Hand-over after visiting the regional education authority

They run robotics clubs in about ninety schools and buy by open tender, lowest compliant bid. They want a small 3D-printed desktop arm with three servos (turn, lift, grip) and a hand-held controller with no cable to the arm. Pupils from ten years up move small objects about a desk. We would make 200 sets a year. This is a cheap product.

What the tender will ask:
- Reach at least 190 mm from the turning axis with the arm level, and hold 10 g there for as long as a pupil leaves it.
- Pick up objects up to 30 mm wide and from 20 mm tall off the desk it stands on. Carry them through a half turn in 2 seconds or less.
- Stand free on a smooth desk, with no clamp, and not tip with its load.
- The base stands inside a 130 mm circle. Parked with the arm lowered, it goes under a 200 mm shelf. The full set with batteries weighs under 500 g.
- The controller is no wider than 160 mm, for small hands.
- 1.5 hours' use on a charge, which covers a club session.
- The schools already own 8.4 V lithium chargers with a 5.5 x 2.1 mm plug, plus in the middle. Both batteries should charge from them.
- One switch on the arm takes power from every drive.
- Pupils will stall the gripper. A teacher must be able to change its drive with a screwdriver, without opening the electronics.
- Indoor use, 10 to 30 °C.

Our side: we are a print workshop with a small electronics bench. There is no money for moulds, and two people assemble everything with hand tools. The authority will compare spare-part prices, so bought items should be common types.

# The design

**What the lift joint has to hold**

The hard requirement is 10 g held at full reach for as long as a pupil likes. A small servo can stall at a high torque for a second, but it can't sit there. So the lift joint is sized on continuous torque, with the boom level.

I put the finger pivots 159.5 mm from the lift axis and make the fingers 52 mm long. The lift axis crosses the turning axis, so the reach is 212 mm. The grip centre is 204 mm out. I estimate the gripper end at 28 g and the boom at 24 g, together 52 g at 117 mm. Empty, that is 0.052 x 9.81 x 0.117 = 0.06 N·m, and the load adds 0.010 x 9.81 x 0.204 = 0.02 N·m. The total is 0.08 N·m.

A 9 g class servo gives about 0.06 N·m steadily, so it fails here. A 13 g micro servo with metal gears gives 0.09 steady and 0.18 at stall. A counterweight would save the bigger servo, but 40 mm behind the axis it would need 150 g just to balance the empty boom. I take the 13 g servo for lift and keep the 9 g type for turn and grip.

Three servos leave no drive for an elbow. A parallel link could keep the gripper level, but it adds pivots and play, and it limits the swing. I choose one straight boom and accept that the gripper tilts with it. The lift servo could sit in the base and work a push rod, but the rod would have to pass the turning joint. It goes in a drum on top of the column, which gives 180° of lift, from 48° below level to 132° above. With the axis 154.5 mm above the desk, the fingertips come down to about 4 mm over it. The pads then grip at a height of about 10 to 13 mm.

**Keeping a light arm on its feet**

The base is a pentagon with a rubber foot under each corner, 53 mm from the centre. The nearest tipping line lies 53 x cos 36° = 43 mm out. Boom and load pull with 52 x 74 + 10 x 161 = 5,460 g·mm. With a floor of 4 mm print, a base of about 160 g and a column of 50 g would hold back roughly 8,000 g·mm. That already counts base walls of 3.6 mm, far thicker than strength needs.

Stopping the boom on its way down adds to the pull. Its inertia is about 0.0013 kg·m² with the load. Stopping from 150°/s in 0.3 s takes 0.011 N·m, or 1,160 g·mm, and turning at the same time adds about 880. That makes 7,500 g·mm, and 8,000 would leave only 1.07. The base is full inside, so a 1.5 mm steel plate of 84 g is glued under a floor of 2.5 mm, flush with the walls. It replaces 9 g of print, and the base now holds back 8,000 + 75 x 43 = 11,200 g·mm, or 1.5 times the pull. From the servos' free speed of 430°/s the stop would take about 3,300 g·mm and the turn 7,200, and the arm would tip. So the controller limits turn and lift to 150°/s with 0.3 s ramps. A half turn then takes 180/150 + 0.3 = 1.5 s.

**The turning joint**

A servo's own bush shouldn't carry the column's tilt. A ball-bearing ring would do it, but it costs money and this joint turns slowly. I let the base's 2.4 mm deck be the bearing. The column's foot slides on top on a 37 mm land, and a 40 mm flange runs underneath, with 0.2 mm of play in all and PTFE grease. The column can tilt 0.2/37 rad, or 0.3°, which is about 1 mm at the fingertips. The servo horn sits in a pocket 0.5 mm deeper than it needs, so it turns the hub and carries no weight. Drag of about 0.01 N·m and 0.011 N·m to accelerate stay well under the servo's 0.06.

Three M2.5 screws join hub and foot. They run into brass inserts, so the joint can be taken apart again.

**Boom and column**

At 200 a year, and with no money for moulds, all eleven kinds of structural piece are printed in PLA. It is stiff and, away from the warm servos, far from softening at 30 °C.

The boom is a hollow bar, 7.5 by 21.2 mm with 1.2 mm walls. Even the full 80 N·mm gives only 80/295 = 0.3 MPa in it, so weight decides the wall. It prints lying on its lower edge, so bending runs along the layers. The column prints lying on its front flat for the same reason: printed upright, a knock would pull its layers apart. Foot, post and drum share that flat, and the rooms inside have gabled roofs so that they need no support.

The boom is held on one side only. An M2 screw clamps 3.4 mm of its hub onto the lift servo's horn, and the brass spline carries the weight. A greased cone on the hub stands 0.2 mm off a seat in the drum and takes sideways knocks. Five slots in the drum's rear let the servo's heat out.

**The gripper**

Parallel jaws need slides and more weight at the tip, where each gram costs most. Two pivoting fingers geared one to one need one servo and one plain pivot. The gears have 18 teeth of module 1.1 on 19.8 mm centres. The pads are round, so they still meet a straight-sided object squarely when the fingers stand at an angle. Each finger opens about 45°.

The steady pinch is 0.06/2/0.0445 = 0.67 N a pad. Holding 10 g at a friction of 0.3 needs 0.16 N. The idler turns on a brass sleeve with a long hub, so its pad tilts only 0.4 mm up or down.

**Leads, boards and power**

The gripper's lead runs up the hollow boom to a side window, where it plugs into a 400 mm extension. The drive can therefore be changed without touching the base. The extension hangs in a free bow inside the drum, which takes up the lift travel, then goes round a peg and down the column. Both leads loop over the deck and enter the base by a slot; that loop is the slack for turning.

The base holds a receiver with a 5 V, 3 A converter, and a two-cell pack of 7.4 V and 0.8 Ah. Three stalled servos take 1.95 A at 5 V. A power board carries the slide switch and the charging socket, both flush in a notch of the rear wall. Its battery plug has two ways and its receiver plug three. If the two could be swapped, the charger would feed the servos and not the pack.

The controller is an open honeycomb frame with one two-axis stick for turn and lift and a one-axis stick for grip. It has its own pack behind the middle.

**Putting it together**

Each servo is centred under power before its horn goes on. Column and hub are screwed together through the deck, then the turning servo goes in from below in its cradle. The gripper is built on the boom, and the boom is pressed onto the lift horn and screwed. The steel plate is glued under the floor with epoxy. The floor then carries boards and battery and closes the base last. Both extensions have spare length, so the floor can be laid aside with them plugged in.

**Against the brief**

The model that follows has no current limiter in either charging line and no charging socket on the controller. By calculation its PLA softens at the warm servos, and its run time falls just short. All four hold up its release.

- Reach 190 mm: met, 212 mm.
- 10 g held level: met on torque, 0.08 of 0.09 N·m. The margin is thin, and starting a lift briefly takes slightly more than the steady figure. Heat in the drum, and in a gripper servo left squeezing, is to be tested. Stalled, that servo would make 0.65 x 5 = 3.3 W of heat and could burn a finger. So the receiver senses its current and, after a second, eases the grip back to 0.2 A. That is 0.2 x 5 = 1 W, at the steady 0.06 N·m. At 10 W/m²K over 21 cm² of case it is still 48 °C above the room, so the limit must come down; the pinch is four times what 10 g needs.
- Objects 30 mm wide and 20 mm tall: met; the pads open to about 66 mm. Without an elbow they reach the desk only on an arc 146 mm from the turning axis, and the authority has yet to be asked if that will do.
- Half turn in 2 s: met, 1.5 s.
- Standing free: met by calculation, by 11,200/5,460 = 2.1 at rest, 1.7 while the boom stops on its way down and 1.5 while the arm turns as well. That last case and skidding are to be tested. So is the radio's range, as its antenna is only 14 mm above the steel.
- Base circle 130 mm: met, 117 mm. Parked height 200 mm: met, 176 mm.
- Mass under 500 g: estimated at 425 g with the steel plate, to be weighed.
- Controller width 160 mm: met, about 142 mm.
- 1.5 hours: 5.9 Wh at an average of 3 W is 2 hours, or 1.48 with three quarters usable: just short, on a guessed 3 W. The draw has to be cut or a larger pack laid out, and the result is to be tested. The controller draws 0.1 A and lasts 0.8/0.1 = 8 hours. A plain diode in the arm's charging line would keep the pack about 0.3 V short of full, roughly a tenth of its charge, and leave 1.33 hours. So an ideal-diode circuit does that job.
- Chargers: missed. The arm charges with its switch off, but the controller's battery plug must be pulled and needs an adapter lead. Both batteries take chargers of up to about 0.4 A only, since the cells hold only 0.8 Ah, and a stronger school charger could set them on fire. A 0.4 A limiter has to be worked out for both charging lines. A simple one would make (8.4 - 6.0) x 0.4 = 1 W of heat, too much for a 26 by 24 mm board seated in PLA, so it takes a cooler circuit or a way to lead the heat off. The controller's charging socket, like the arm's, takes a larger switch board in a taller frame, and these have to be laid out.
- One switch: met, as it cuts the pack off from the converter that feeds all three servos. It also cuts the radio, and there is no separate emergency stop.
- Gripper drive: met. Three screws free it, and its plug is in the boom's window. The new servo is centred with the arm switched on before its horn goes on. The lift servo is worse, as its lead ends inside the base.
- Indoor use at 10 to 30 °C: missed by calculation. By the same heat sum the lift servo's 0.8 W brings its case to 30 + 38 = 68 °C, and PLA softens near 60. Column and boom need a plastic that stands more heat, or cooler servo seats, and the drum round the warm lift servo is to be tested. A hot car would soften all of it.
- Common bought parts: met for servos, leads, connectors and screws. The battery pack, radio modules and one-axis stick still need catalogue types. The steel plate is no common part: we can't cut it ourselves, so a laser shop cuts it to our drawing.
- Cost: not costed; parts, boards and print hours have to be priced before the bid.

With the power off, only gear friction holds the boom. Programming the arm by cable means taking off the floor, since the shell has no opening for it.

design.py (build123d, millimetres) builds the pieces and their assembly, and ends with product, the parts list, where each made piece names the folder of its shop programs. Its other words: bodies: what moves as one, the first standing still; joins: how the copies of a body hold; joints: a tree, each at 0 in the pose drawn; holds_by: the pair that keeps a setting, or hand, or load; couples: gears, screws, belts and cables; cables: drawn only; order: each copy with the way it comes from, and how far; show: about six seconds of the product at work; yearly: how many are made in a year; spec: the ratings, loads, sizes and flows of such a product; turn: leaves its place by turning; drives: what moves each axis; tools: tool points with their payload. Part 1 of 3:

FILE: design.py
"""Desktop robot arm: three micro servos in a printed frame, worked by a radio gamepad."""
import math

from build123d import *


UP = (Align.CENTER, Align.CENTER, Align.MIN)
DOWN = (Align.CENTER, Align.CENTER, Align.MAX)

# Printed fits
WALL = 1.8  # three beads
FIT = 0.25  # a side, round bought parts
RUN = 0.3  # a side, in journals
END_PLAY = 0.2
LEAD_IN = 0.4
PRESS = 0.02  # a side, between bought plugs and their sockets
CRUSH, CRUSH_RIB_R = 0.15, 0.5  # a side, of the ribs that grip a bought stem or hub
RIB_OFFSET = CRUSH_RIB_R - CRUSH
RIB_ROOT, RIB_SLOPE = 0.5, 40
LAYER = 0.2

# Screws: diameter, pilot hole, clearance hole, room for the head
SMALL, SMALL_PILOT, SMALL_CLEAR, SMALL_ROOM = 2, 1.6, 2.4, 4.6
MEDIUM, MEDIUM_PILOT, MEDIUM_CLEAR, MEDIUM_ROOM = 2.5, 2, 3, 5.6
PIVOT, PIVOT_PILOT, PIVOT_LENGTH = 2.9, 2.3, 19
SCREW_L, FOOT_SCREW_L = 8, 6
TIP_ROOM = 0.6
WASHER_D, WASHER_BORE, WASHER_T = 7, 3.2, 0.5
INSERT_D, INSERT_L = 3.5, 3  # heat-set insert
INSERT_HOLE, INSERT_DEPTH = INSERT_D - 0.1, INSERT_L + 1  # the hole prints 0.2 smaller still, so that 0.3 of melt fills the knurl

# Micro servo, from the underside of its ears; the long end of the case lies at -x
SERVO_L, SERVO_W, SERVO_EARS, SERVO_EAR_T = 22.5, 12, 32.5, 2.5
SERVO_HOLE, SERVO_HOLE_PITCH = 2.2, 27.8
SERVO_NOSE = 6  # output axis to the short end
SERVO_MID = SERVO_NOSE - SERVO_L / 2
SERVO_HOLES = [(SERVO_MID + side * SERVO_HOLE_PITCH / 2, 0) for side in (-1, 1)]
SERVO_BOTTOM, SERVO_TOP, COLLAR_TOP, SPLINE_TOP = -15, 7, 11.8, 15.8
COLLAR_D, GEAR_COVER_D, GEAR_COVER_X = 11.6, 5.6, -6.6
SPLINE_D, SPLINE_DEPTH, SPLINE_TEETH, SPLINE_THREAD = 4.7, 0.2, 21, 4.6
SERVO_LEAD_Z = -13
HORN_BOTTOM, HORN_SEAT, HORN_TOP = 13.2, 17, 18.2
HORN_HUB_D, HORN_REACH, HORN_ROOT_W, HORN_TIP_D, HORN_T = 7.6, 16, 5.6, 3.8, 1.6
HORN_HOLES = (6, 8, 10, 12, 14)
HORN_SCREW, HORN_FIT, HORN_RIB_X = 5, 0.15, 5.5
SERVO_STALL, SERVO_STEADY, SERVO_SPEED = 0.1, 0.06, 430  # at 5 V: N m, N m (1 W of heat in the case), degrees a second unloaded

# Pitch servo: the 13 g micro size with metal gears and a brass spline, measured likewise
PITCH_L, PITCH_W, PITCH_EARS, PITCH_NOSE = 22.8, 12.2, 32.3, 6.1
PITCH_MID = PITCH_NOSE - PITCH_L / 2
PITCH_HOLES = [(PITCH_MID + side * SERVO_HOLE_PITCH / 2, 0) for side in (-1, 1)]
PITCH_BOTTOM, PITCH_TOP, PITCH_COLLAR_TOP, PITCH_SPLINE_TOP = -15.9, 6.8, 10.8, 13.8
PITCH_SPLINE_D, PITCH_THREAD, PITCH_LEAD_Z = 4.8, 4, -11.9
PITCH_HORN_BOTTOM, PITCH_HORN_TOP, PITCH_HORN_HUB_D, PITCH_HORN_REACH = 11.3, 15, 7.2, 18
HUB_WEB = 3.4  # printed floor between the horn's flat top and its screw's head
PITCH_STALL, PITCH_STEADY = 0.18, 0.09  # N m, N m (1 W of heat in the case)
PITCH_COUPLING_AT = (10, -34.5, 31.5)  # in the base, where its own lead ends and a short extension takes over
ARM_SPEED, ARM_RAMP = 150, 0.3  # the controller's limit for swivel and pitch: degrees a second, and seconds to start or stop

# Base; one face of the pentagon looks toward -x
BASE_TURN = 6
BASE_H, BASE_BAND, DECK_R, DECK_CHAMFER, DECK_T = 40, 4, 49, 2.2, 2.4
BASE_SIDES, BASE_APOTHEM, BASE_CORNER = 5, 49.6, 11
BASE_STEP = 360 / BASE_SIDES
CORNER_SPREAD = 10  # half the arc of the deck that each corner blends into
BASE_RIB_W, BASE_RIB_OUT, BASE_RIB_Z = 3.4, 1, (12, 33)
DECK_UNDER = BASE_H - DECK_T
WIRE_SLOT_AT, WIRE_SLOT, WIRE_SLOT_TURN = (27.5, 3.5), (13, 7), 45
BASE_WALL, FLOOR_T, FLOOR_SEAT = 3.6, 4, 2.2  # thick, so that the base outweighs the boom's swing
BALLAST_T = 1.5  # the lowest part of the floor's thickness is a steel plate
RUBBER_D, RUBBER_TIP_D, RUBBER_H, RUBBER_R, RUBBER_PAD_D = 8, 6.7, 2, 53, 10.8  # a stick-on foot under each corner
SOLE = 0.6  # by which the feet stand proud
FLOOR_TOP = SOLE + FLOOR_T
FLOOR_SCREW_R, FLOOR_SCREW_ANGLES = 45.5, (8, 64, 136, 224, 296)  # beside the feet and clear of the receiver
BOSS_D, PAD_D = 6.5, 8.4

# Swivel
JOURNAL_D, FLANGE_D, FLANGE_T, SWIVEL_PLAY = 30, 40, 3.8, 0.2
FLANGE_TOP, FOOT_Z = DECK_UNDER - SWIVEL_PLAY / 2, BASE_H + SWIVEL_PLAY / 2
LAND_D, LAND_H, GREASE_W, GREASE_DEPTH = 37, 0.3, 1.2, 0.4  # the foot's thrust face, and the flange's grease groove
KEY_SIDE, KEY_H = 9, 1.6
SWIVEL_HORN_Z, HORN_FLOAT = 35.8, 0.5  # the horn turns the hub; the deck carries its weight and tilt
SWIVEL_EAR_Z = SWIVEL_HORN_Z - HORN_TOP
FOOT_SCREW_R, FOOT_SCREW_ANGLES, FOOT_SCREW_Z = 11, (30, 150, 270), FOOT_Z + INSERT_L - FOOT_SCREW_L
CRADLE_T, CRADLE_W, CRADLE_SPIGOT, CRADLE_LUGS = 6, 17, 3.8, [(-28, 0), (24, 0)]

# Column
FOOT_R, FOOT_TOP, FOOT_CHAMFER, FOOT_FLAT_Y = 19, 45.4, 1.8, 12
FOOT_BULGE = 55  # from this angle on, the foot's far side swings out to the front flat
FOOT_RIB_R, FOOT_RIB_W, FOOT_RIB_H, FOOT_RIB_START, FOOT_RIB_END = 15.3, 3, 1, -62, (-17, 10.3)
POST_FRONT, POST_REAR, POST_FACE, POST_BACK = -21, -1, -11.5, -1
POST_CHAMFER, POST_REAR_CHAMFER = 4.4, 2.5
STRIPS = [(-14.7, 67, 131), (-5.3, 67, 124)]  # x, from z, to z
STRIP_W, STRIP_OUT = 3.2, 0.9
DUCT_X, DUCT_W, DUCT_BACK, DUCT_GABLE = -10.2, 9.8, POST_BACK - 2.8, 2.4
ARCH_BOTTOM, ARCH_TOP, ARCH_R, ARCH_REAR, ARCH_CUT = 41.6, 64, 2.5, -4.2, (4.9, 6.8)
BUTTRESS_OUT, BUTTRESS_H, BUTTRESS_W = 4, 4, 7
PITCH_Z = 154.5
DRUM_R, DRUM_END, DRUM_CHAMFER, DRUM_END_R = 21, -35, 5, 17.2
RECESS_R, RECESS_DEPTH, DRUM_EDGE = 14.2, 1, 1.5
CHIN_HALF, CHIN_DROP, CHIN_END, CHIN_CHAMFER, CHIN_H, CHIN_SLOPE = 6.5, 25.4, -22, 2, 14, 53
CONE_R, CONE_H, CONE_GAP = 19.6, 2, 0.2  # the hub's journal in the drum
PITCH_HORN_Y = 0.9
PITCH_EAR_Y = PITCH_HORN_Y - PITCH_HORN_TOP
DRUM_ROOM_R, DRUM_ROOM_END, ROOF_X, ROOF_START = 17.5, -30.5, 15.4, 80  # the drum's hollow
EAR_SHIFT, EAR_WALL, EAR_RIB = 0.6, 1, (4.6, 6.8)  # the servo goes in low, so that its lead passes the upper ear's rib
PEG_AT, PEG_R, PEG_END, PEG_LEAD_X = (-26.1, 1.5), 3.1, -6.9, -10.8  # y and height over the pitch axis; the gripper's lead is hooked round it
VENTS, VENT_Y, VENT_STEP, VENT = 5, -17, 4.5, (2, 24)  # in the drum's rear

# Boom, from the pitch axis; it points toward -x
BOOM_DROP = 31
HUB_R, HUB_NEAR, BOOM_NEAR, BOOM_FAR = 21.4, -0.8, 0, 7.5
BOOM_MID = (BOOM_NEAR + BOOM_FAR) / 2
BOOM_WALL = 1.2  # two beads
BOOM_TOP, BOOM_BOTTOM, BOOM_EDGE, BOOM_FAR_EDGE = -0.8, -22, 0.6, 1.8
RIDGES, RIDGE_STEP, RIDGE_W, RIDGE_DEPTH = 9, 3.2, 0.6, 0.2
HUB_PORT_AT, HUB_PORT, PORT_EDGE, PORT_RIM = (-8.2, -7.6), (11, 4.8), 0.7, 0.8  # it passes the extension's socket
WINDOW_X, WINDOW_L, WINDOW_H = -29.5, 25.5, 11.2  # in the boom's far side, for the coupling of the gripper's lead
COUPLING_X, COUPLING_Z, COUPLING_SLIDE, COUPLING_FUNNEL, COUPLING_STOP = -37, -14, 15.5, 8, 0.5  # the socket's mouth, and the collar that grips it
GRIP_X, GRIP_Y, GRIP_EAR_Z = -159.5, 7.2, -2.3
HOUSING = [(-132, BOOM_NEAR), (-160, -21), (-170.5, -1.5), (-170.5, 15), (-135, 15), (-132, BOOM_FAR)]
HOUSING_CORNERS = (3.5, 3, 1.5, 1.5)
WEDGE_LOW, WEDGE_HIGH = 0.4, 4
WEDGE_ROOM = [(-135, 2.4), (-135, -0.5), (-144, -7), (-165, -7), (-169, 0), (-169, 2.4)]
EAR_BOSS_H = 6.7
IDLER_POST_D, IDLER_HUB_D, IDLER_BORE = 8.5, 8, 4.1  # the bore is drilled
SLEEVE_D, SLEEVE_BORE, SLEEVE_L = 4, 3, 12

# Fingers, from the middle of the gear's underside
MODULE, TEETH, PRESSURE_ANGLE, BACKLASH = 1.1, 18, 20, 0.25
GEAR_CENTRES = MODULE * TEETH
FINGER_Z, FINGER_T = COLLAR_TOP + 0.4, 5.6
FINGER_LINE = [(0, 0), (-12.5, 14), (-30.5, 16.5), (-48.5, 5.5)]
FINGER_W, FINGER_BEND = 4, 9
GROOVE_W, GROOVE_DEPTH, GROOVE_SPAN = 1.7, 1.6, (0.14, 0.83)
PAD_AT, PAD_R, PAD_HOLE = (-44.2, 5.1), 4.4, 2
FINGER_TIP = [(-46, 9.3), (-52.5, 5.4), (-47, 2.8), (-41, 6), (-38.5, 5.8), (-37.5, 11)]
GRIP_SHUT, GRIP_OPEN = -15.5, 32
IDLER_Y = GRIP_Y - GEAR_CENTRES
SLEEVE_TOP = GRIP_EAR_Z + FINGER_Z + FINGER_T + END_PLAY
IDLER_POST_TOP = SLEEVE_TOP - SLEEVE_L - WASHER_T

# Boards and their parts; a place is (x, y, turn) on its board
BOARD_T, BOARD_CORNER, BOARD_HOLE = 1.6, 1, 2.2
CORE_W, CORE_L, CORE_T, CORE_ROW, CORE_PINS, CORE_PITCH, CORE_DRILL = 20.5, 26, 1, 8.5, 8, 2, 0.8
CORE_SOCKET_H, CORE_SPACER, CORE_PIN = 4.3, 1.5, 0.5
CORE_Z = CORE_SOCKET_H + CORE_SPACER
CORE_TOP = CORE_Z + CORE_T
CORE_BUTTONS, CORE_PORTS = [(-5.3, 2), (-5.3, -4.4)], [(-7.4, -10.9), (7.4, -10.9)]
SH = dict(ways=3, pitch=1, width=5, front=2.6, back=1.7, height=2.9, mouth=(3.8, 1.9), depth=3, grip=2, tail=0.9, plug=(4, 2.8))  # JST SH
PH = dict(ways=2, pitch=2, width=7.9, front=4.4, back=1.6, height=5.5, mouth=(5.8, 4.2), depth=4.6, grip=2.2, tail=2.6, plug=(5.8, 4.5))  # JST PH
PH3 = dict(PH, ways=3, width=9.9, mouth=(7.8, 4.2), plug=(7.8, 4.5))  # JST PH, three ways: the third is empty, and keeps the plug out of the battery's socket
HEADER_PITCH, HEADER_PIN, HEADER_DRILL, SERVO_PLUG_H = 2.54, 0.64, 1, 14  # three-pin servo plug
EXTENSION_L, EXTENSION_W, EXTENSION_T, EXTENSION_DEPTH = 17, 10.2, 4, 7  # the socket of a servo extension lead
SERVO_PLUG_W, SERVO_PLUG_T = 7.8, 2.6
SWITCH_L, SWITCH_W, SWITCH_H, SWITCH_TRAVEL, SWITCH_PITCH, SWITCH_DRILL = 12.7, 6.9, 8, 4, 4.7, 1.6
LEVER_L, LEVER_W, LEVER_H = 4, 3, 4
SWITCH_BOARD, SWITCH_PLACE = (31, 14), (0, -0.5, 90)
SWITCH_SOCKETS = [(-10.3, 0, -90), (10.3, 0, 90)]
POWER_BOARD, POWER_SWITCH, POWER_JACK = (26, 24), (-7.5, -4.5, 90), (7, -5, 90)  # the arm's switch and charging socket
POWER_INLET, POWER_OUTLET = (-7.8, 7.2, -90), (7.8, 6.2, 90)  # from the battery, and to the receiver
JACK_BODY, JACK_MOUTH, JACK_DEPTH, JACK_PIN, JACK_TABS = (11, 9, 13), 6.4, 9.5, 2, [(3, 0), (-3, 0)]  # for a DC plug 5.5 x 2.1
STICK_BOARD, STICK_OFFSET, STICK_Y = (25.5, 21.5), 2.1, -1
STICK_SIDE, STICK_H, STICK_PIVOT, STICK_BALL, STICK_TILT = 13, 10, 6, 7, 20
STICK_LEGS, STICK_LEG_DRILL = [(x, y) for x in (-5, 5) for y in (-5, 5)], 1.2
STEM_D, STEM_FLATS, STEM_TOP = 4, 3, 17
POT_W, POT_T, POT_H, POT_PITCH, POT_DRILL = 9.5, 3.2, 10.5, 2.5, 0.9
POT_ROW = (STICK_SIDE + POT_T) / 2
TWIN_SOCKETS, SINGLE_SOCKETS = [(-9.4, 3.5, -90), (-9.4, -3.5, -90)], [(9.4, 0, 90)]
CAP_D, CAP_NECK, CAP_BOTTOM, CAP_TOP, CAP_RIM, CAP_DISH = 16, 7, 12.5, 19.5, 2.4, 0.8
CAP_RINGS, CAP_RING_W = (2.2, 4.4), 0.6
CAP_FIT = 0.15  # a side
TRANSMITTER = (33, 31)
TRANSMITTER_HOLES = [(x, y) for y in (-12.75, 12.75) for x in (-13, 13)]
TRANSMITTER_SOCKETS = [(side * 13.1, row * 6.9, side * 90) for side in (-1, 1) for row in (-1, 0, 1)]
TRANSMITTER_INLET, TRANSMITTER_CORE = (0, -10.3, 0), (0, 0, 0)
RECEIVER, RECEIVER_AT = (48, 33), (-27, 0, 7.6)
RECEIVER_HOLES = [(x, y) for y in (-13.5, 13.5) for x in (-21, 21)]
RECEIVER_INLET, RECEIVER_CORE = (-18.8, 0, -90), (12.5, 0, 180)
RECEIVER_HEADERS = [(-1.5 - 3.7 * k, -11.5, 0) for k in range(4)]
PACK_L, PACK_W, PACK_T = 53, 29, 15  # two 14500 cells side by side
PACK_X, PACK_Z, PACK_RIBS, PACK_SADDLE = 24.5, 17.4, (-19, 19), 4.6  # in the base, with 0.8 of floor between battery and steel
WELL_WALL, WELL_TOP, WELL_NOTCH = 3, 22, (8, 9)
SEAT_RIM, SEAT_LEDGE, SEAT_SCREW_OUT, LUG_D = 1.3, 1, 1.5, 7
SEAT_DEPTH = BOARD_T - LAYER  # a board stands proud, so that the screws' heads clamp it
LIP, LIP_L, LIP_H, LIP_X = 0.9, 7, 1.4, 10  # over the switch board's lower edge
HOLDER_TURN, HOLDER_R, HOLDER_SHIFT, HOLDER_Z, HOLDER_T = 108, 35, -2, 18, 5.6  # the power board's seat
HOLDER_FIT = 0.35  # a side, between that board and the seat's rims
REAR_NOTCH, REAR_NOTCH_X = (28, 22), -1  # for the switch and the charging socket

# Gamepad, from the middle of its lower edge; the face of the honeycomb is z = 0
PAD_PLACE, PAD_TURN, PAD_LEAN = (-58.5, 203.5), -24.5, 15
FRAME_RIM, FRAME_RIB = 1.5, 1.2
FRAME_T, SEAT_TOP = 3.6, 4.6  # depths
SEAT_FLOOR = SEAT_TOP - BOARD_T
FRAME_HALF = [(27, 76.5, 1.6), (29, 82, 2.5), (40.5, 84.5, 30), (52.3, 81.5, 3), (53.3, 72.5, 2), (61.8, 65.5, 12), (71.8, 11.5, 14),
              (57, -4, 12.5), (44.5, 5, 8), (31.6, 21.8, 1.6), (20, 17, 14), (8, 24.5, 2)]  # x, y, corner radius
CELL_STEP, CELL_ROW = 16, 14.7
STICK_BOARD_X, STICK_BOARD_Y, SWITCH_BOARD_Y, TRANSMITTER_Y = 43.7, 53.8, 64.5, 40.3
STICK_X = STICK_BOARD_X - STICK_OFFSET
STICK_SCREWS = [(side * STICK_X, STICK_BOARD_Y + way * (STICK_BOARD[1] / 2 + SEAT_SCREW_OUT)) for side in (-1, 1) for way in (-1, 1)]
SWITCH_SCREW_Y, POWER_SCREW_Y = [board[1] / 2 + SEAT_SCREW_OUT for board in (SWITCH_BOARD, POWER_BOARD)]
PACK_POSTS = [(x, y) for y in (33.2, 72.6) for x in (-20.3, 20.3)]
PAD_PACK_Y, PAD_PACK_FRONT, PACK_POST_SEAT, PACK_STOP_H = 53, -FRAME_T - END_PLAY, 2.4, 6
PAD_PACK_BACK = PAD_PACK_FRONT - PACK_T
WIRE_D, THIN_WIRE_D = 1.2, 0.6


def polar(r, angle):
    return r * math.cos(math.radians(angle)), r * math.sin(math.radians(angle))


def across_y(y, z=0):
    """A sketch plane at y whose x and y are the piece's x and z; it extrudes toward -y."""
    return Plane((0, y, z), x_dir=(1, 0, 0), z_dir=(0, -1, 0))


def on_top(x, y, turn=0):
    return Location((x, y, BOARD_T), (0, 0, turn))


def beneath(x, y, turn=0):
    return Location((x, y, 0), (0, 0, turn)) * Rot(0, 180, 0)


def spot(place, x=0, y=0, z=0):
    return tuple(round(v, 3) for v in (place * Pos(x, y, z)).position)


def way(place, x, y, z):
    return tuple(round(v, 5) for v in (place * Pos(x, y, z)).position - place.position)


BASE = Rot(0, 0, BASE_TURN)
BOOM = Location((0, 0, PITCH_Z), (0, -BOOM_DROP, 0))
GAMEPAD = Pos(*PAD_PLACE, FRAME_T * math.sin(math.radians(PAD_LEAN))) * Rot(0, 0, PAD_TURN) * Rot(90 - PAD_LEAN, 0, 0)
SERVO_IN_BASE = Location((0, 0, SWIVEL_EAR_Z), (0, 0, 90))
SERVO_IN_DRUM = Plane((0, PITCH_EAR_Y, PITCH_Z), x_dir=(0, 0, 1), z_dir=(0, 1, 0))
SERVO_IN_BOOM = Location((GRIP_X, GRIP_Y, GRIP_EAR_Z), (0, 0, 180))
HORN_IN_HUB = Plane((0, PITCH_EAR_Y, 0), x_dir=(0, 0, 1), z_dir=(0, 1, 0))
COUPLING_IN_BOOM = Plane((COUPLING_X, BOOM_MID, COUPLING_Z), x_dir=(0, 1, 0), z_dir=(-1, 0, 0))
RECEIVER_IN_BASE = Location(RECEIVER_AT, (0, 0, 90))
POWER_IN_BASE = Plane((*polar(HOLDER_R, HOLDER_TURN), HOLDER_Z), x_dir=(*polar(1, HOLDER_TURN + 90), 0), z_dir=(*polar(1, HOLDER_TURN), 0))
POWER_IN_BASE = POWER_IN_BASE.shift_origin(POWER_IN_BASE.from_local_coords((HOLDER_SHIFT, 0)))
FLOOR_SCREWS = [polar(FLOOR_SCREW_R, angle) for angle in FLOOR_SCREW_ANGLES]
RUBBER_FEET = [polar(RUBBER_R, k * BASE_STEP) for k in range(BASE_SIDES)]
FOOT_SCREWS = [polar(FOOT_SCREW_R, angle) for angle in FOOT_SCREW_ANGLES]
CRADLE_SCREWS = [spot(SERVO_IN_BASE, *lug)[:2] for lug in CRADLE_LUGS]


# Outlines that several pieces share

def pentagon(z, inset=0):
    """The base's foot: five sides with round corners."""
    radius, edges = BASE_CORNER - inset, []
    middle = (BASE_APOTHEM - BASE_CORNER) / math.cos(math.radians(BASE_STEP / 2))
    point = lambda k, turn: Vector(*polar(middle, k * BASE_STEP), z) + Vector(*polar(radius, (k + turn) * BASE_STEP))
    for k in range(BASE_SIDES):
        edges += [Edge.make_three_point_arc(point(k, -0.5), point(k, 0), point(k, 0.5)), Edge.make_line(point(k, 0.5), point(k + 1, -0.5))]
    return Face(Wire(edges))


def floor_outline():
    """Inside the base's walls and clear of the feet; the floor and its steel plate share it."""
    with BuildSketch() as outline:
        add(pentagon(0, BASE_WALL + FIT))
        with Locations(*RUBBER_FEET):
            Circle(RUBBER_PAD_D / 2 + FIT, mode=Mode.SUBTRACT)
    return outline.sketch


def deck_circle(z, inset=0):
    """The deck's rim, in arcs that answer the pentagon's corners and sides."""
    point = lambda angle: (*polar(DECK_R - inset, angle), z)
    edges = []
    for k in range(BASE_SIDES):
        a = k * BASE_STEP
        edges += [Edge.make_three_point_arc(point(a - CORNER_SPREAD), point(a), point(a + CORNER_SPREAD)),
                  Edge.make_three_point_arc(point(a + CORNER_SPREAD), point(a + BASE_STEP / 2), point(a + BASE_STEP - CORNER_SPREAD))]
    return Face(Wire(edges))


def drum_outline(y, r):
    """A circle with three flats in front, so that the column prints lying on the middle one."""
    half, diagonal = r * math.tan(math.radians(22.5)), r * math.sqrt(0.5)
    with BuildLine(across_y(y, PITCH_Z)) as line:
        Polyline((-diagonal, diagonal), (-r, half), (-r, -half), (-diagonal, -diagonal))
        ThreePointArc((-diagonal, -diagonal), (r, 0), (-diagonal, diagonal))
    return Face(line.wire())


def horn_outline(room=0, reach=HORN_REACH, hub_d=HORN_HUB_D):
    tip = reach - HORN_TIP_D / 2
    with BuildSketch() as horn:
        Circle(hub_d / 2 + room)
        Polygon((0, -HORN_ROOT_W / 2 - room), (tip, -HORN_TIP_D / 2 - room), (tip, HORN_TIP_D / 2 + room), (0, HORN_ROOT_W / 2 + room), align=None)
        with Locations((tip, 0)):
            Circle(HORN_TIP_D / 2 + room)
    return horn.sketch


def crush_ribs(places, length):
    """Ribs that hang from z = 0 and end in a lead-in."""
    with BuildPart() as ribs:
        with Locations(*[(x, y, -length) for x, y in places]):
            Cylinder(CRUSH_RIB_R, length, align=UP)
            Cone(0.1, CRUSH_RIB_R, 0.6, align=DOWN)
    return ribs.part


def horn_ribs(reach=HORN_REACH, hub_d=HORN_HUB_D):
    """Ribs that crush on a horn's flanks, tip and hub, so that it has no play."""
    tip = reach - HORN_TIP_D / 2
    flank = lambda x: (HORN_ROOT_W + (HORN_TIP_D - HORN_ROOT_W) * x / tip) / 2
    on_arm = [(x, side * (flank(x) + RIB_OFFSET)) for x in (HORN_RIB_X, tip - 1) for side in (-1, 1)]
    on_hub = [polar(hub_d / 2 + RIB_OFFSET, angle) for angle in (90, 180, 270)]
    return crush_ribs([*on_arm, *on_hub, (reach + RIB_OFFSET, 0)], HORN_T)


def duct_section(x, z, width, height, corner):
    with BuildSketch(Plane.YZ.offset(x)) as section:
        with Locations((BOOM_MID, z)):
            Rectangle(width, height)
        chamfer(section.vertices(), corner)
    return section.sketch


def spline_outline(d):
    points = [polar(d / 2 - SPLINE_DEPTH * (k % 2), 180 * k / SPLINE_TEETH) for k in range(2 * SPLINE_TEETH)]
    return Face(Wire.make_polygon(points))


def gear_outline(first_tooth):
    """Involute spur gear; each flank is one arc through its base, middle and tip points."""
    pitch = MODULE * TEETH / 2
    base, tip, root = pitch * math.cos(math.radians(PRESSURE_ANGLE)), pitch + MODULE, pitch - 1.25 * MODULE
    involute = lambda r: math.tan(math.acos(base / r)) - math.acos(base / r)
    half = lambda r: math.degrees((math.pi * MODULE / 2 - BACKLASH / 2) / (2 * pitch) + involute(pitch) - involute(r))
    middle, edges = (base + tip) / 2, []
    for k in range(TEETH):
        a, following = first_tooth + 360 * k / TEETH, first_tooth + 360 * (k + 1) / TEETH
        for side in (-1, 1):
            edges.append(Edge.make_line(polar(root, a + side * half(base)), polar(base, a + side * half(base))))
            edges.append(Edge.make_three_point_arc(*(polar(r, a + side * half(r)) for r in (base, middle, tip))))
        edges.append(Edge.make_three_point_arc(polar(tip, a - half(tip)), polar(tip, a), polar(tip, a + half(tip))))
        edges.append(Edge.make_three_point_arc(polar(root, a + half(base)), polar(root, (a + following) / 2), polar(root, following - half(base))))
    face = Face(Wire(edges))
    return face if face.normal_at().Z > 0 else -face


def raised_strip(plane, length, width, height):
    """A round-ended rib with sloping sides, rooted under the plane."""
    spread = 2 * RIB_ROOT * math.tan(math.radians(RIB_SLOPE))
    with BuildPart() as strip:
        with BuildSketch(plane.offset(-RIB_ROOT)):
            SlotOverall(length + spread, width + spread, rotation=90)
        extrude(amount=RIB_ROOT + height, taper=RIB_SLOPE)
    return strip.part


def bridge_relief(hole, span):
    """Cut from the ceiling round a hole: a slot, then a square, so that every bead there spans from wall to wall."""
    with BuildPart() as relief:
        Box(span, hole, LAYER, align=UP)
        Cylinder(span / 2, LAYER, align=UP, mode=Mode.INTERSECT)
        Box(hole, hole, 2 * LAYER, align=UP)
    return relief.part


def switch_lips(board):
    """Two lips under which a switch's board slides with its lower edge, from the middle of the board's underside."""
    edge, under = -board[1] / 2 - FIT, BOARD_T + 0.1 - FIT
    with BuildPart() as lips:
        for x in (-LIP_X, LIP_X):
            with BuildSketch(Plane.YZ.offset(x)):
                Polygon((edge - 1.2, 0), (edge, 0), (edge, under), (edge + LIP, under + LIP), (edge + LIP, BOARD_T + LIP_H), (edge - 1.2, BOARD_T + LIP_H), align=None)
            extrude(amount=LIP_L / 2, both=True)
    return lips.part


# Printed pieces of the arm

def make_base_shell():
    rim = BASE_H - DECK_CHAMFER
    with BuildPart() as room:
        extrude(pentagon(SOLE, BASE_WALL), amount=BASE_BAND - SOLE, dir=(0, 0, 1))
        loft([pentagon(BASE_BAND, BASE_WALL), deck_circle(DECK_UNDER, BASE_WALL + 0.2)], ruled=True)
        with Locations(*[(x, y, FLOOR_TOP) for x, y in FLOOR_SCREWS]):
            Cylinder(BOSS_D / 2, BASE_H, align=UP, mode=Mode.SUBTRACT)
        with Locations(*RUBBER_FEET):
            Cylinder(RUBBER_PAD_D / 2, BASE_H, align=UP, mode=Mode.SUBTRACT)
    with BuildPart() as shell:
        extrude(pentagon(SOLE), amount=BASE_BAND - SOLE, dir=(0, 0, 1))
        chamfer(shell.faces().sort_by(Axis.Z)[0].edges(), 0.6)
        loft([pentagon(BASE_BAND), deck_circle(rim)], ruled=True)
        with Locations((0, 0, rim)):
            Cone(DECK_R, DECK_R - DECK_CHAMFER, DECK_CHAMFER, align=UP)
        # One upright rib on each face
        lean = (BASE_APOTHEM - DECK_R) / (rim - BASE_BAND)
        z = sum(BASE_RIB_Z) / 2
        face = Plane((-BASE_APOTHEM + lean * (z - BASE_BAND), 0, z), x_dir=(0, -1, 0), z_dir=(-1, 0, lean))
        with PolarLocations(0, BASE_SIDES):
            add(raised_strip(face, BASE_RIB_Z[1] - BASE_RIB_Z[0], BASE_RIB_W, BASE_RIB_OUT))
        add(room.part, mode=Mode.SUBTRACT)
        # Posts for the servo cradle
        with Locations(*[(x, y, SWIVEL_EAR_Z - CRADLE_SPIGOT) for x, y in CRADLE_SCREWS]):
            Cylinder(BOSS_D / 2, DECK_UNDER - SWIVEL_EAR_Z + CRADLE_SPIGOT, align=UP)
            with Locations((0, 0, CRADLE_SPIGOT + 1)):
                Box(2 * BOSS_D, WALL, DECK_UNDER - SWIVEL_EAR_Z - 1, align=UP)
            Cylinder(MEDIUM_PILOT / 2, SCREW_L, align=UP, mode=Mode.SUBTRACT)
        # Two saddles that hold the battery down
        for y in PACK_RIBS:
            with BuildSketch(across_y(y)):
                with Locations((PACK_X, DECK_UNDER)):
                    Rectangle(PACK_T + WALL, DECK_UNDER - PACK_Z - PACK_W / 2 + PACK_SADDLE, align=(Align.CENTER, Align.MAX))
                with Locations((PACK_X, PACK_Z)):
                    SlotOverall(PACK_W + 2 * END_PLAY, PACK_T + 2 * END_PLAY, rotation=90, mode=Mode.SUBTRACT)
            extrude(amount=WALL / 2, both=True)
        # Pilot holes for the floor's screws, and recesses for the feet
        with Locations(*[(x, y, FLOOR_TOP) for x, y in FLOOR_SCREWS]):
            Cylinder(MEDIUM_PILOT / 2, SCREW_L, align=UP, mode=Mode.SUBTRACT)
        with Locations(*RUBBER_FEET):
            Cylinder(RUBBER_D / 2 + END_PLAY, RUBBER_H, align=UP, mode=Mode.SUBTRACT)
        # Bore for the swivel's journal, with a lead-in
        with Locations((0, 0, DECK_UNDER)):
            Cylinder(JOURNAL_D / 2 + RUN, DECK_T, align=UP, mode=Mode.SUBTRACT)
            Cone(JOURNAL_D / 2 + RUN + LEAD_IN, JOURNAL_D / 2 + RUN, LEAD_IN, align=UP, mode=Mode.SUBTRACT)
        with BuildSketch(Plane.XY.offset(BASE_H)):
            with Locations(WIRE_SLOT_AT):
                RectangleRounded(*WIRE_SLOT, 1.5, rotation=WIRE_SLOT_TURN)
        extrude(amount=-DECK_T, mode=Mode.SUBTRACT)
        rims = [wire for face in shell.faces().filter_by(Plane.XY) for wire in face.inner_wires() if (wire.center(CenterOf.BOUNDING_BOX) - Vector(*WIRE_SLOT_AT, BASE_H)).length < DECK_T + 1]
        chamfer([edge for wire in rims for edge in wire.edges()], 0.6)  # easy on the leads
        # Notch in the rear wall, in which the switch's lever and the charging socket stand flush
        with BuildSketch(POWER_IN_BASE.offset(SWITCH_H)):
            with Locations((REAR_NOTCH_X, -HOLDER_Z)):
                RectangleRounded(REAR_NOTCH[0], 2 * REAR_NOTCH[1], 3)
        extrude(amount=10, mode=Mode.SUBTRACT)
    return shell.part


def make_floor_cover():
    board_w, board_h = POWER_BOARD
    with BuildPart() as cover:
        with BuildSketch(Plane.XY.offset(SOLE + BALLAST_T)):
            add(floor_outline())
        extrude(amount=FLOOR_T - BALLAST_T, dir=(0, 0, 1))
        chamfer(cover.faces().sort_by(Axis.Z)[-1].edges(), LEAD_IN)
        with Locations(*[(x, y, SOLE) for x, y in FLOOR_SCREWS]):
            Cylinder(MEDIUM_ROOM / 2, FLOOR_SEAT, align=UP, mode=Mode.SUBTRACT)
            Cylinder(MEDIUM_CLEAR / 2, FLOOR_T, align=UP, mode=Mode.SUBTRACT)
            with Locations((0, 0, FLOOR_SEAT)):
                add(bridge_relief(MEDIUM_CLEAR, MEDIUM_ROOM), mode=Mode.SUBTRACT)
        # Window for the swivel servo and its lead, closed below by the steel plate
        with Locations(SERVO_IN_BASE * Pos(SERVO_NOSE - SERVO_L - 1, 0, SERVO_BOTTOM - TIP_ROOM)):
            Box(SERVO_L + 10, SERVO_W + 2, FLOOR_T, align=(Align.MIN, Align.CENTER, Align.MIN), mode=Mode.SUBTRACT)
        # Battery well, with a round bottom and a notch for the lead
        with BuildSketch(Plane.XY.offset(FLOOR_TOP)):
            with Locations((PACK_X, 0)):
                RectangleRounded(PACK_T + 2 * (FIT + WELL_WALL), PACK_L + 2 * (FIT + WELL_WALL), WELL_WALL)
        extrude(amount=WELL_TOP - FLOOR_TOP)
        with BuildSketch(across_y(0)):
            with Locations((PACK_X, PACK_Z + FIT)):
                SlotOverall(PACK_W + 2 * FIT, PACK_T + 2 * FIT, rotation=90)
        extrude(amount=PACK_L / 2 + FIT, both=True, mode=Mode.SUBTRACT)
        chamfer(cover.faces().sort_by(Axis.Z)[-1].inner_wires()[0].edges(), LEAD_IN)
        with Locations((PACK_X, PACK_L / 2, WELL_TOP)):
            Box(WELL_NOTCH[0], 3 * WELL_WALL, WELL_NOTCH[1], align=DOWN, mode=Mode.SUBTRACT)
        # Posts for the receiver board
        with Locations(RECEIVER_IN_BASE):
            with Locations(*RECEIVER_HOLES):
                Cylinder(2.5, RECEIVER_AT[2] - FLOOR_TOP, align=DOWN)
                Cylinder(SMALL_PILOT / 2, RECEIVER_AT[2], align=DOWN, mode=Mode.SUBTRACT)
        # Upright seat for the power board
        low, wide = FLOOR_TOP - HOLDER_Z - LEAD_IN, board_w + 2 * (HOLDER_FIT + SEAT_RIM)
        with BuildSketch(POWER_IN_BASE.offset(SEAT_DEPTH)):
            with Locations((0, low)):
                Rectangle(wide, board_h / 2 - low, align=(Align.CENTER, Align.MIN))
            with Locations((0, POWER_SCREW_Y)):
                Circle(LUG_D / 2)
        extrude(amount=-SEAT_DEPTH - HOLDER_T)
        with Locations(POWER_IN_BASE):
            with Locations((0, LIP / 2)):
                Box(board_w + 2 * HOLDER_FIT, board_h + 2 * FIT + LIP, BOARD_T, align=UP, mode=Mode.SUBTRACT)
            add(switch_lips(POWER_BOARD))
            with Locations(POWER_SWITCH[:2], POWER_JACK[:2]):
                Box(4, SWITCH_L, 2.5, align=DOWN, mode=Mode.SUBTRACT)
            with Locations((0, POWER_SCREW_Y)):
                Cylinder(MEDIUM_CLEAR / 2, BOARD_T, align=UP, mode=Mode.SUBTRACT)
                Cylinder(MEDIUM_PILOT / 2, HOLDER_T, align=DOWN, mode=Mode.SUBTRACT)
    return cover.part


def make_servo_cradle():
    with BuildPart() as cradle:
        with BuildSketch():
            with Locations((SERVO_MID, 0)):
                RectangleRounded(SERVO_EARS + 2, CRADLE_W, 4)
            SlotCenterPoint(((CRADLE_LUGS[0][0] + CRADLE_LUGS[1][0]) / 2, 0), CRADLE_LUGS[1], BOSS_D + 2 * (FIT + WALL))
            with Locations((SERVO_MID, -SERVO_W / 2 - FIT)):  # open at one side, so that the servo slides in with its lead
                Rectangle(SERVO_L + 2 * FIT, CRADLE_W, align=(Align.CENTER, Align.MIN), mode=Mode.SUBTRACT)
            with Locations(*SERVO_HOLES):
                Circle(SMALL_PILOT / 2, mode=Mode.SUBTRACT)
            with Locations(*CRADLE_LUGS):
                Circle(MEDIUM_CLEAR / 2, mode=Mode.SUBTRACT)
        extrude(amount=-CRADLE_T)
        with Locations(*CRADLE_LUGS):
            Cylinder(BOSS_D / 2 + FIT, CRADLE_SPIGOT, align=DOWN, mode=Mode.SUBTRACT)
        top = cradle.faces().sort_by(Axis.Z)[-1]
        chamfer([e for w in top.inner_wires() if w.length > 10 for e in w.edges()], LEAD_IN)
    return cradle.part


def make_swivel_hub():
    bottom = FLANGE_TOP - FLANGE_T
    with BuildPart() as hub:
        with Locations((0, 0, bottom)):
            Cylinder(FLANGE_D / 2, FLANGE_T, align=UP)
            Cylinder(JOURNAL_D / 2, FOOT_Z - bottom, align=UP)
        chamfer(hub.faces().sort_by(Axis.Z)[-1].edges() + hub.faces().sort_by(Axis.Z)[0].edges(), LEAD_IN)
        with Locations((0, 0, FOOT_Z)):
            Box(KEY_SIDE, KEY_SIDE, KEY_H, rotation=(0, 0, 45), align=UP)
        chamfer(hub.faces().sort_by(Axis.Z)[-1].edges(), LEAD_IN)
        with BuildSketch(Plane.XY.offset(FLANGE_TOP)):  # a store for the PTFE grease on both faces of the deck
            Circle(LAND_D / 2)
            Circle(LAND_D / 2 - GREASE_W, mode=Mode.SUBTRACT)
        extrude(amount=-GREASE_DEPTH, mode=Mode.SUBTRACT)
        with BuildSketch(Plane.XY.offset(bottom)):
            add(horn_outline(HORN_FIT), rotation=90)
        extrude(amount=SWIVEL_HORN_Z + HORN_FLOAT - bottom, mode=Mode.SUBTRACT)
        chamfer(hub.faces().sort_by(Axis.Z)[0].inner_wires()[0].edges(), LEAD_IN)
        with Locations(Location((0, 0, SWIVEL_HORN_Z + HORN_FLOAT), (0, 0, 90))):
            add(horn_ribs())
        Hole(MEDIUM_ROOM / 2)
        with Locations(*[Location((x, y, bottom), (180, 0, 0)) for x, y in FOOT_SCREWS]):
            CounterBoreHole(MEDIUM_CLEAR / 2, MEDIUM_ROOM / 2, FOOT_SCREW_Z - bottom)
        with Locations(*[(x, y, FOOT_SCREW_Z) for x, y in FOOT_SCREWS]):
            add(bridge_relief(MEDIUM_CLEAR, MEDIUM_ROOM), mode=Mode.SUBTRACT)
        with Locations((0, 0, SWIVEL_HORN_Z + HORN_FLOAT)):
            add(bridge_relief(MEDIUM_ROOM + 0.1, HORN_HUB_D + 0.2), mode=Mode.SUBTRACT)
    return hub.part


def drum_room():
    """The drum's hollow, gabled so that it prints: air round the pitch servo, and in front of it the room in which the gripper's lead swings."""
    side, slope, shoulder = PITCH_W / 2 + FIT, math.tan(math.radians(CHIN_SLOPE)), polar(DRUM_ROOM_R, ROOF_START)
    case_end, ear_end = PITCH_HOLES[0][0] + SMALL_PILOT / 2 + EAR_WALL, PITCH_MID - PITCH_EARS / 2 - FIT - EAR_SHIFT
    with BuildPart() as room:
        with BuildSketch(across_y(POST_BACK, PITCH_Z)):
            with BuildLine():
                low = (-side, -math.sqrt(DRUM_ROOM_R ** 2 - side ** 2))
                ThreePointArc(shoulder, (-DRUM_ROOM_R, 0), low)
                Polyline(low, (-side, case_end), (side, case_end), (ROOF_X, case_end + ROOF_X - side), (ROOF_X, shoulder[1] - (ROOF_X - shoulder[0]) * slope), shoulder)
            make_face()
        extrude(amount=POST_BACK - DRUM_ROOM_END)
        with BuildSketch(across_y(POST_BACK, PITCH_Z)):  # slot for the long ear; its roof follows the chin, and leaves the hub's seat standing on both sides
            eave = side - 0.65
            Polygon((-side, 0), (-side, ear_end), (eave, ear_end), (ROOF_X, ear_end + (ROOF_X - eave) * slope), (ROOF_X, 0), align=None)
        extrude(amount=POST_BACK - PITCH_EAR_Y)
        with Locations((0, PITCH_EAR_Y, PITCH_Z + PITCH_HOLES[1][0] - SMALL_PILOT / 2 - EAR_WALL)):  # rib for the upper ear
            Box(2 * DRUM_R, EAR_RIB[1], EAR_RIB[0], align=(Align.CENTER, Align.MAX, Align.MIN), mode=Mode.SUBTRACT)
        with BuildPart(mode=Mode.SUBTRACT) as peg:
            with Locations(Plane((PEG_END, PEG_AT[0], PITCH_Z + PEG_AT[1]), z_dir=(-1, 0, 0))):
                Cylinder(PEG_R, DRUM_R, align=UP)
            chamfer(peg.faces().sort_by(Axis.X)[-1].edges(), 1)
    return room.part

def make_column():
    chamfer_y, under = POST_FACE + POST_CHAMFER, FOOT_Z + LAND_H
    with BuildPart() as foot:
        with BuildSketch(Plane.XY.offset(under)):
            with BuildLine():
                far, near = polar(FOOT_R, FOOT_BULGE), polar(FOOT_R, math.degrees(math.atan2(chamfer_y, POST_FRONT) + math.acos(FOOT_R / math.hypot(POST_FRONT, chamfer_y))))
                Polyline((POST_FRONT, FOOT_FLAT_Y), (POST_FRONT, chamfer_y), near)
                ThreePointArc(near, (FOOT_R, 0), far)
                TangentArc(far, (POST_FRONT, FOOT_FLAT_Y), tangent=polar(1, FOOT_BULGE + 90))
            make_face()
        extrude(amount=FOOT_TOP - under)
        chamfer(foot.faces().sort_by(Axis.Z)[-1].edges(), FOOT_CHAMFER)
        with BuildSketch(Plane.XY.offset(FOOT_TOP)):
            with BuildLine(mode=Mode.PRIVATE) as arc:
                CenterArc((0, 0), FOOT_RIB_R, FOOT_RIB_START, FOOT_BULGE - FOOT_RIB_START)
                TangentArc(polar(FOOT_RIB_R, FOOT_BULGE), FOOT_RIB_END, tangent=polar(1, FOOT_BULGE + 90))
            SlotArc(arc.wire(), FOOT_RIB_W)
        extrude(amount=FOOT_RIB_H, taper=RIB_SLOPE)
        with Locations((0, 0, FOOT_Z)):  # the greased thrust face, which keeps the foot's corners off the deck
            Cylinder(LAND_D / 2, LAND_H, align=UP)
    with BuildPart() as chin:  # it covers the long end of the pitch servo
        with BuildSketch(across_y(POST_BACK, PITCH_Z)):
            with Locations((0, -CHIN_DROP)):
                Trapezoid(2 * (CHIN_HALF + CHIN_H / math.tan(math.radians(CHIN_SLOPE))), CHIN_H, CHIN_SLOPE, rotation=180, align=(Align.CENTER, Align.MAX))
        extrude(amount=POST_BACK - CHIN_END)
        chamfer(chin.faces().sort_by(Axis.Y)[0].edges(), CHIN_CHAMFER)
    with BuildPart() as buttress:  # behind the arch
        with BuildSketch(Plane.YZ.offset(POST_REAR)):
            Polygon((POST_FACE - BUTTRESS_OUT, FOOT_TOP), (POST_FACE + POST_REAR_CHAMFER, FOOT_TOP), (POST_FACE + POST_REAR_CHAMFER, FOOT_TOP + BUTTRESS_H), (POST_FACE, FOOT_TOP + BUTTRESS_H), align=None)
        extrude(amount=-BUTTRESS_W)
    with BuildPart() as column:
        with BuildSketch(Plane.XY.offset(under)):
            Polygon((POST_FRONT, POST_BACK), (POST_FRONT, chamfer_y), (POST_FRONT + POST_CHAMFER, POST_FACE), (POST_REAR - POST_REAR_CHAMFER, POST_FACE),
                    (POST_REAR, POST_FACE + POST_REAR_CHAMFER), (POST_REAR, POST_BACK), align=None)
        extrude(amount=PITCH_Z - under)
        add(foot.part)
        for x, low, high in STRIPS:
            add(raised_strip(Plane((x, POST_FACE, (low + high) / 2), x_dir=(1, 0, 0), z_dir=(0, -1, 0)), high - low, STRIP_W, STRIP_OUT))
        add(buttress.part)
        # Drum with its chamfered end and round recess
        extrude(drum_outline(POST_BACK, DRUM_R), amount=POST_BACK - DRUM_END - DRUM_CHAMFER, dir=(0, -1, 0))
        loft([drum_outline(DRUM_END + DRUM_CHAMFER, DRUM_R), drum_outline(DRUM_END, DRUM_END_R)], ruled=True)
        fillet(column.faces().sort_by(Axis.Y)[0].edges(), DRUM_EDGE)
        add(chin.part)
        with Locations(across_y(DRUM_END, PITCH_Z)):
            Cone(RECESS_R - RECESS_DEPTH, RECESS_R, RECESS_DEPTH, align=DOWN, mode=Mode.SUBTRACT)
        # Wire arch; its rear corners are cut off to shorten the bridge
        with BuildSketch(across_y(DUCT_BACK)) as arch:
            (cut_x, cut_z), front = ARCH_CUT, DUCT_X - DUCT_W / 2
            Polygon((front, ARCH_BOTTOM), (ARCH_REAR - cut_x, ARCH_BOTTOM), (ARCH_REAR, ARCH_BOTTOM + cut_z), (ARCH_REAR, ARCH_TOP - cut_z), (ARCH_REAR - cut_x, ARCH_TOP), (front, ARCH_TOP), align=None)
            fillet(arch.vertices().group_by(Axis.Y)[-1], ARCH_R)
        extrude(amount=FOOT_R, mode=Mode.SUBTRACT)
        # Gabled duct up to the drum
        with BuildSketch(Plane.XY.offset(ARCH_BOTTOM)):
            near, rear = POST_FACE + WALL, DUCT_X + DUCT_W / 2
            Polygon((front, near), (rear, near), (rear + DUCT_GABLE, (near + DUCT_BACK) / 2), (rear, DUCT_BACK), (front, DUCT_BACK), align=None)
        extrude(amount=PITCH_Z - 5 - ARCH_BOTTOM, mode=Mode.SUBTRACT)
        add(drum_room(), mode=Mode.SUBTRACT)
        # Greased conical seat for the hub
        seat, depth = CONE_R - (HUB_NEAR - POST_BACK) + CONE_GAP * math.sqrt(2), CONE_H - (HUB_NEAR - POST_BACK) + RUN
        with Locations(across_y(POST_BACK, PITCH_Z)):
            Cone(seat, seat - depth, depth, align=UP, mode=Mode.SUBTRACT)
        with Locations(SERVO_IN_DRUM):
            with Locations(*PITCH_HOLES):
                Cylinder(SMALL_PILOT / 2, SCREW_L - SERVO_EAR_T + TIP_ROOM, align=DOWN, mode=Mode.SUBTRACT)
        # Vents
        with BuildSketch(Plane.YZ.offset(DRUM_R)):
            with Locations((VENT_Y, PITCH_Z)):
                with GridLocations(VENT_STEP, 0, VENTS, 1):
                    Rectangle(*VENT)
        extrude(amount=PITCH_W / 2 + FIT - DRUM_R, mode=Mode.SUBTRACT)
        # Key of the swivel hub and holes for three inserts
        with Locations((0, 0, FOOT_Z)):
            Box(KEY_SIDE + FIT, KEY_SIDE + FIT, KEY_H + 0.4, rotation=(0, 0, 45), align=UP, mode=Mode.SUBTRACT)
            with Locations(*FOOT_SCREWS):
                Cylinder(INSERT_HOLE / 2, INSERT_DEPTH, align=UP, mode=Mode.SUBTRACT)
    return column.part


def make_boom():
    floor = BOOM_BOTTOM + BOOM_WALL
    with BuildPart() as hub:
        with BuildSketch(across_y(BOOM_FAR)):
            Circle(HUB_R)
            drop = -BOOM_BOTTOM
            Polygon((0, 0), (0, -drop), (HUB_R * math.sqrt(2) - drop, -drop), polar(HUB_R, -45), align=None)
        extrude(amount=BOOM_FAR - HUB_NEAR)
        chamfer(hub.faces().sort_by(Axis.Y)[-1].edges().filter_by(GeomType.CIRCLE), BOOM_FAR_EDGE)
        with Locations(*[Rot(0, (k - RIDGES // 2) * RIDGE_STEP, 0) * Pos(0, (HUB_NEAR + BOOM_FAR) / 2, HUB_R) for k in range(RIDGES)]):  # fine ridges on the crown
            Box(RIDGE_W, BOOM_FAR - HUB_NEAR, 2 * RIDGE_DEPTH, mode=Mode.SUBTRACT)
    with BuildPart() as housing:
        with BuildSketch(Plane.XY.offset(BOOM_BOTTOM)) as plan:
            Polygon(*HOUSING[::-1], align=None)
            for corner, radius in zip(HOUSING[1:], HOUSING_CORNERS):
                fillet(plan.vertices().sort_by_distance(corner)[0], radius)
        extrude(amount=WEDGE_HIGH - BOOM_BOTTOM, dir=(0, 0, 1))
        edge = GRIP_Y - SERVO_W / 2 - FIT
        with BuildSketch(Plane.YZ):  # the top rises from the servo toward the idler
            Polygon((HOUSING[1][1], WEDGE_HIGH), (edge, WEDGE_LOW), (edge, BOOM_TOP), (20, BOOM_TOP), (20, 10), (HOUSING[1][1], 10), align=None)
        extrude(amount=2 * GRIP_X, mode=Mode.SUBTRACT)
    with BuildPart() as room:  # beside the servo, under a sloping roof
        with BuildSketch(Plane.XY.offset(floor)):
            Polygon(*WEDGE_ROOM[::-1], align=None)
        extrude(amount=-floor, dir=(0, 0, 1))
        with BuildSketch(Plane.YZ):
            near, far, ridge = WEDGE_ROOM[2][1] - 1, WEDGE_ROOM[0][1] + 1, GRIP_EAR_Z - 0.5
            Polygon((near, floor), (far, floor), (far, ridge), (near, ridge - far + near), align=None)
        extrude(amount=2 * GRIP_X, mode=Mode.INTERSECT)
    with BuildPart() as duct:  # straight from the housing to a funnel and a collar, where six ribs crush on the extension's socket
        start, collar = COUPLING_X - COUPLING_FUNNEL, EXTENSION_T + 2 * HORN_FIT
        bore = duct_section(start, (BOOM_TOP + BOOM_BOTTOM) / 2, BOOM_FAR - BOOM_NEAR - 2 * BOOM_WALL, BOOM_TOP - BOOM_BOTTOM - 2 * BOOM_WALL, BOOM_WALL)
        extrude(bore, amount=start - GRIP_X - SERVO_L / 2, dir=(-1, 0, 0))
        loft([bore, duct_section(COUPLING_X, COUPLING_Z, collar, EXTENSION_W - 2 * COUPLING_STOP, LEAD_IN)], ruled=True)
        with Locations(COUPLING_IN_BOOM):
            Box(collar, EXTENSION_W + 2 * HORN_FIT, COUPLING_SLIDE, align=DOWN)
            x, y = EXTENSION_T / 2 + RIB_OFFSET, EXTENSION_W / 2 + RIB_OFFSET
            add(crush_ribs([(side * u, v) for side in (-1, 1) for u, v in ((x, y / 2), (x, -y / 2), (0, side * y))], 3), mode=Mode.SUBTRACT)
    with BuildPart() as boom:
        with BuildSketch(Plane.YZ) as bar:
            with Locations((BOOM_MID, (BOOM_TOP + BOOM_BOTTOM) / 2)):
                Rectangle(BOOM_FAR - BOOM_NEAR, BOOM_TOP - BOOM_BOTTOM)
            chamfer(bar.vertices().group_by(Axis.X)[-1], BOOM_FAR_EDGE)
            chamfer(bar.vertices().group_by(Axis.X)[0], BOOM_EDGE)
        extrude(amount=HOUSING[0][0] - 2)
        add(hub.part)
        add(housing.part)
        # Journal at the hub
        with Locations(across_y(HUB_NEAR)):
            Cone(CONE_R, CONE_R - CONE_H, CONE_H, align=UP)
        # Window in the far side, under a sloping roof, and from it a port with round edges into the drum
        with BuildSketch(Plane.YZ.offset(WINDOW_X)):
            sill, eave = COUPLING_Z - WINDOW_H / 2, COUPLING_Z + WINDOW_H / 2
            Polygon((BOOM_WALL, sill), (BOOM_FAR, sill), (BOOM_FAR, eave + BOOM_FAR - BOOM_WALL), (BOOM_WALL, eave), align=None)
        extrude(amount=WINDOW_L, mode=Mode.SUBTRACT)
        with BuildSketch(across_y(BOOM_FAR)):
            with Locations(HUB_PORT_AT):
                RectangleRounded(HUB_PORT[0] + 2 * PORT_RIM, HUB_PORT[1] + 2 * PORT_RIM, 1 + PORT_RIM)
        extrude(amount=BOOM_FAR - BOOM_WALL, mode=Mode.SUBTRACT)
        with BuildSketch(across_y(BOOM_MID)):
            with Locations(HUB_PORT_AT):
                RectangleRounded(*HUB_PORT, 1)
        extrude(amount=BOOM_MID - HUB_NEAR + CONE_H, mode=Mode.SUBTRACT)
        fillet(boom.edges(Select.LAST).filter_by(Axis.Y, reverse=True), PORT_EDGE)
        add(duct.part, mode=Mode.SUBTRACT)
        # Horn pocket and screw
        with BuildSketch(HORN_IN_HUB.offset(PITCH_HORN_TOP)):
            add(horn_outline(HORN_FIT, PITCH_HORN_REACH, PITCH_HORN_HUB_D))
        extrude(amount=HUB_NEAR - CONE_H - PITCH_HORN_Y, mode=Mode.SUBTRACT)
        with Locations(HORN_IN_HUB.offset(PITCH_HORN_TOP)):
            add(horn_ribs(PITCH_HORN_REACH, PITCH_HORN_HUB_D))
        with Locations(HORN_IN_HUB.offset(BOOM_FAR - PITCH_EAR_Y)):
            CounterBoreHole(SMALL_CLEAR / 2, SMALL_ROOM / 2, BOOM_FAR - PITCH_HORN_Y - HUB_WEB, depth=BOOM_FAR - HUB_NEAR)
        with BuildSketch(Plane.YZ.offset(GRIP_X - SERVO_HOLES[0][0])):  # corbel for the rear ear, across the duct
            wall, root = BOOM_FAR - BOOM_WALL, GRIP_EAR_Z - EAR_BOSS_H - 1.5
            Polygon((wall, root), (wall, BOOM_TOP), (BOOM_WALL, BOOM_TOP), (BOOM_WALL, root + wall - BOOM_WALL), align=None)
        extrude(amount=BOSS_D / 2, both=True)
        # Servo seat; it is open on the far side, where the servo slides in with its lead
        with Locations(SERVO_IN_BOOM):
            with Locations((SERVO_MID + 1, 0)):
                Box(SERVO_EARS + 2 + 2 * FIT, SERVO_W + 2 * FIT, SERVO_TOP, align=UP, mode=Mode.SUBTRACT)
            with Locations((SERVO_MID, SERVO_W / 2 + FIT, floor - GRIP_EAR_Z)):
                Box(SERVO_L + 2 * FIT, 2 * SERVO_W, -floor, align=(Align.CENTER, Align.MAX, Align.MIN), mode=Mode.SUBTRACT)
            with Locations(*SERVO_HOLES):
                Cylinder(SMALL_PILOT / 2, SCREW_L - SERVO_EAR_T + TIP_ROOM, align=DOWN, mode=Mode.SUBTRACT)
        # Room in which the lead turns round the servo
        add(room.part, mode=Mode.SUBTRACT)
        with BuildSketch(across_y(GRIP_Y - SERVO_W / 2 - 1)):
            front, nose, roof = WEDGE_ROOM[-1][0], GRIP_X - SERVO_NOSE, GRIP_EAR_Z - EAR_BOSS_H
            Polygon((front, floor), (nose, floor), (nose, roof), (front, roof - nose + front), align=None)
        extrude(amount=-2 * SERVO_W, mode=Mode.SUBTRACT)
        # Flat seat for the idler's washer
        with Locations((GRIP_X, IDLER_Y, IDLER_POST_TOP)):
            Cylinder(IDLER_POST_D / 2, IDLER_POST_TOP, align=DOWN)
            Cylinder(IDLER_POST_D / 2, WEDGE_HIGH, align=UP, mode=Mode.SUBTRACT)
            Cylinder(PIVOT_PILOT / 2, IDLER_POST_TOP - SLEEVE_TOP + PIVOT_LENGTH + 1, align=DOWN, mode=Mode.SUBTRACT)
    return boom.part


def finger_blank(side, first_tooth):
    """A gear with its bowed, grooved finger; side is 1 where the finger bows toward +y."""
    flip = lambda points: [(x, side * y) for x, y in points]
    with BuildLine() as line:
        FilletPolyline(*flip(FINGER_LINE), radius=FINGER_BEND)
    with BuildPart() as finger:
        with BuildSketch():
            add(gear_outline(first_tooth))
            SlotArc(line.wire().trim(0, 0.96), FINGER_W)
            with BuildSketch() as tip:
                Polygon(*flip(FINGER_TIP)[::side], align=None)
                fillet(tip.vertices(), 0.6)
            with Locations(*flip([PAD_AT])):
                Circle(PAD_R)
                Circle(PAD_HOLE / 2, mode=Mode.SUBTRACT)
        extrude(amount=FINGER_T, dir=(0, 0, 1))
        with BuildSketch(Plane.XY.offset(FINGER_T)):
            SlotArc(line.wire().trim(*GROOVE_SPAN), GROOVE_W)
        extrude(amount=GROOVE_DEPTH, dir=(0, 0, -1), mode=Mode.SUBTRACT)
    return finger.part


def make_driven_finger():
    with BuildPart() as finger:
        add(finger_blank(1, -90))
        with Locations((0, 0, FINGER_T)):
            CounterBoreHole(SPLINE_D / 2 + RUN, HORN_HUB_D / 2 + HORN_FIT, FINGER_Z + FINGER_T - HORN_BOTTOM)  # the horn keys it, and keeps it over the servo's collar
        with Locations((0, 0, HORN_BOTTOM - FINGER_Z)):  # six ribs crush on the horn's hub
            with PolarLocations(HORN_HUB_D / 2 + RIB_OFFSET, 6):
                Cylinder(CRUSH_RIB_R, 2, align=UP)
                with Locations((0, 0, 2)):
                    Cone(CRUSH_RIB_R, 0.1, 1, align=UP)
        with BuildSketch(Plane.XY.offset(HORN_TOP - HORN_T - FINGER_Z)):
            add(horn_outline(HORN_FIT), rotation=90)
        extrude(amount=HORN_T, mode=Mode.SUBTRACT)
    return finger.part


def make_idler_finger():
    with BuildPart() as finger:
        add(finger_blank(-1, 90 + 180 / TEETH))
        hub = SLEEVE_L - END_PLAY - FINGER_T  # a long hub under the gear keeps the pad in line with the other
        Cylinder(IDLER_HUB_D / 2, hub, align=DOWN)
        Hole(IDLER_BORE / 2)
        with Locations((0, 0, -hub)):
            Cone(IDLER_BORE / 2 + LEAD_IN, IDLER_BORE / 2, LEAD_IN, align=UP, mode=Mode.SUBTRACT)
    return finger.part
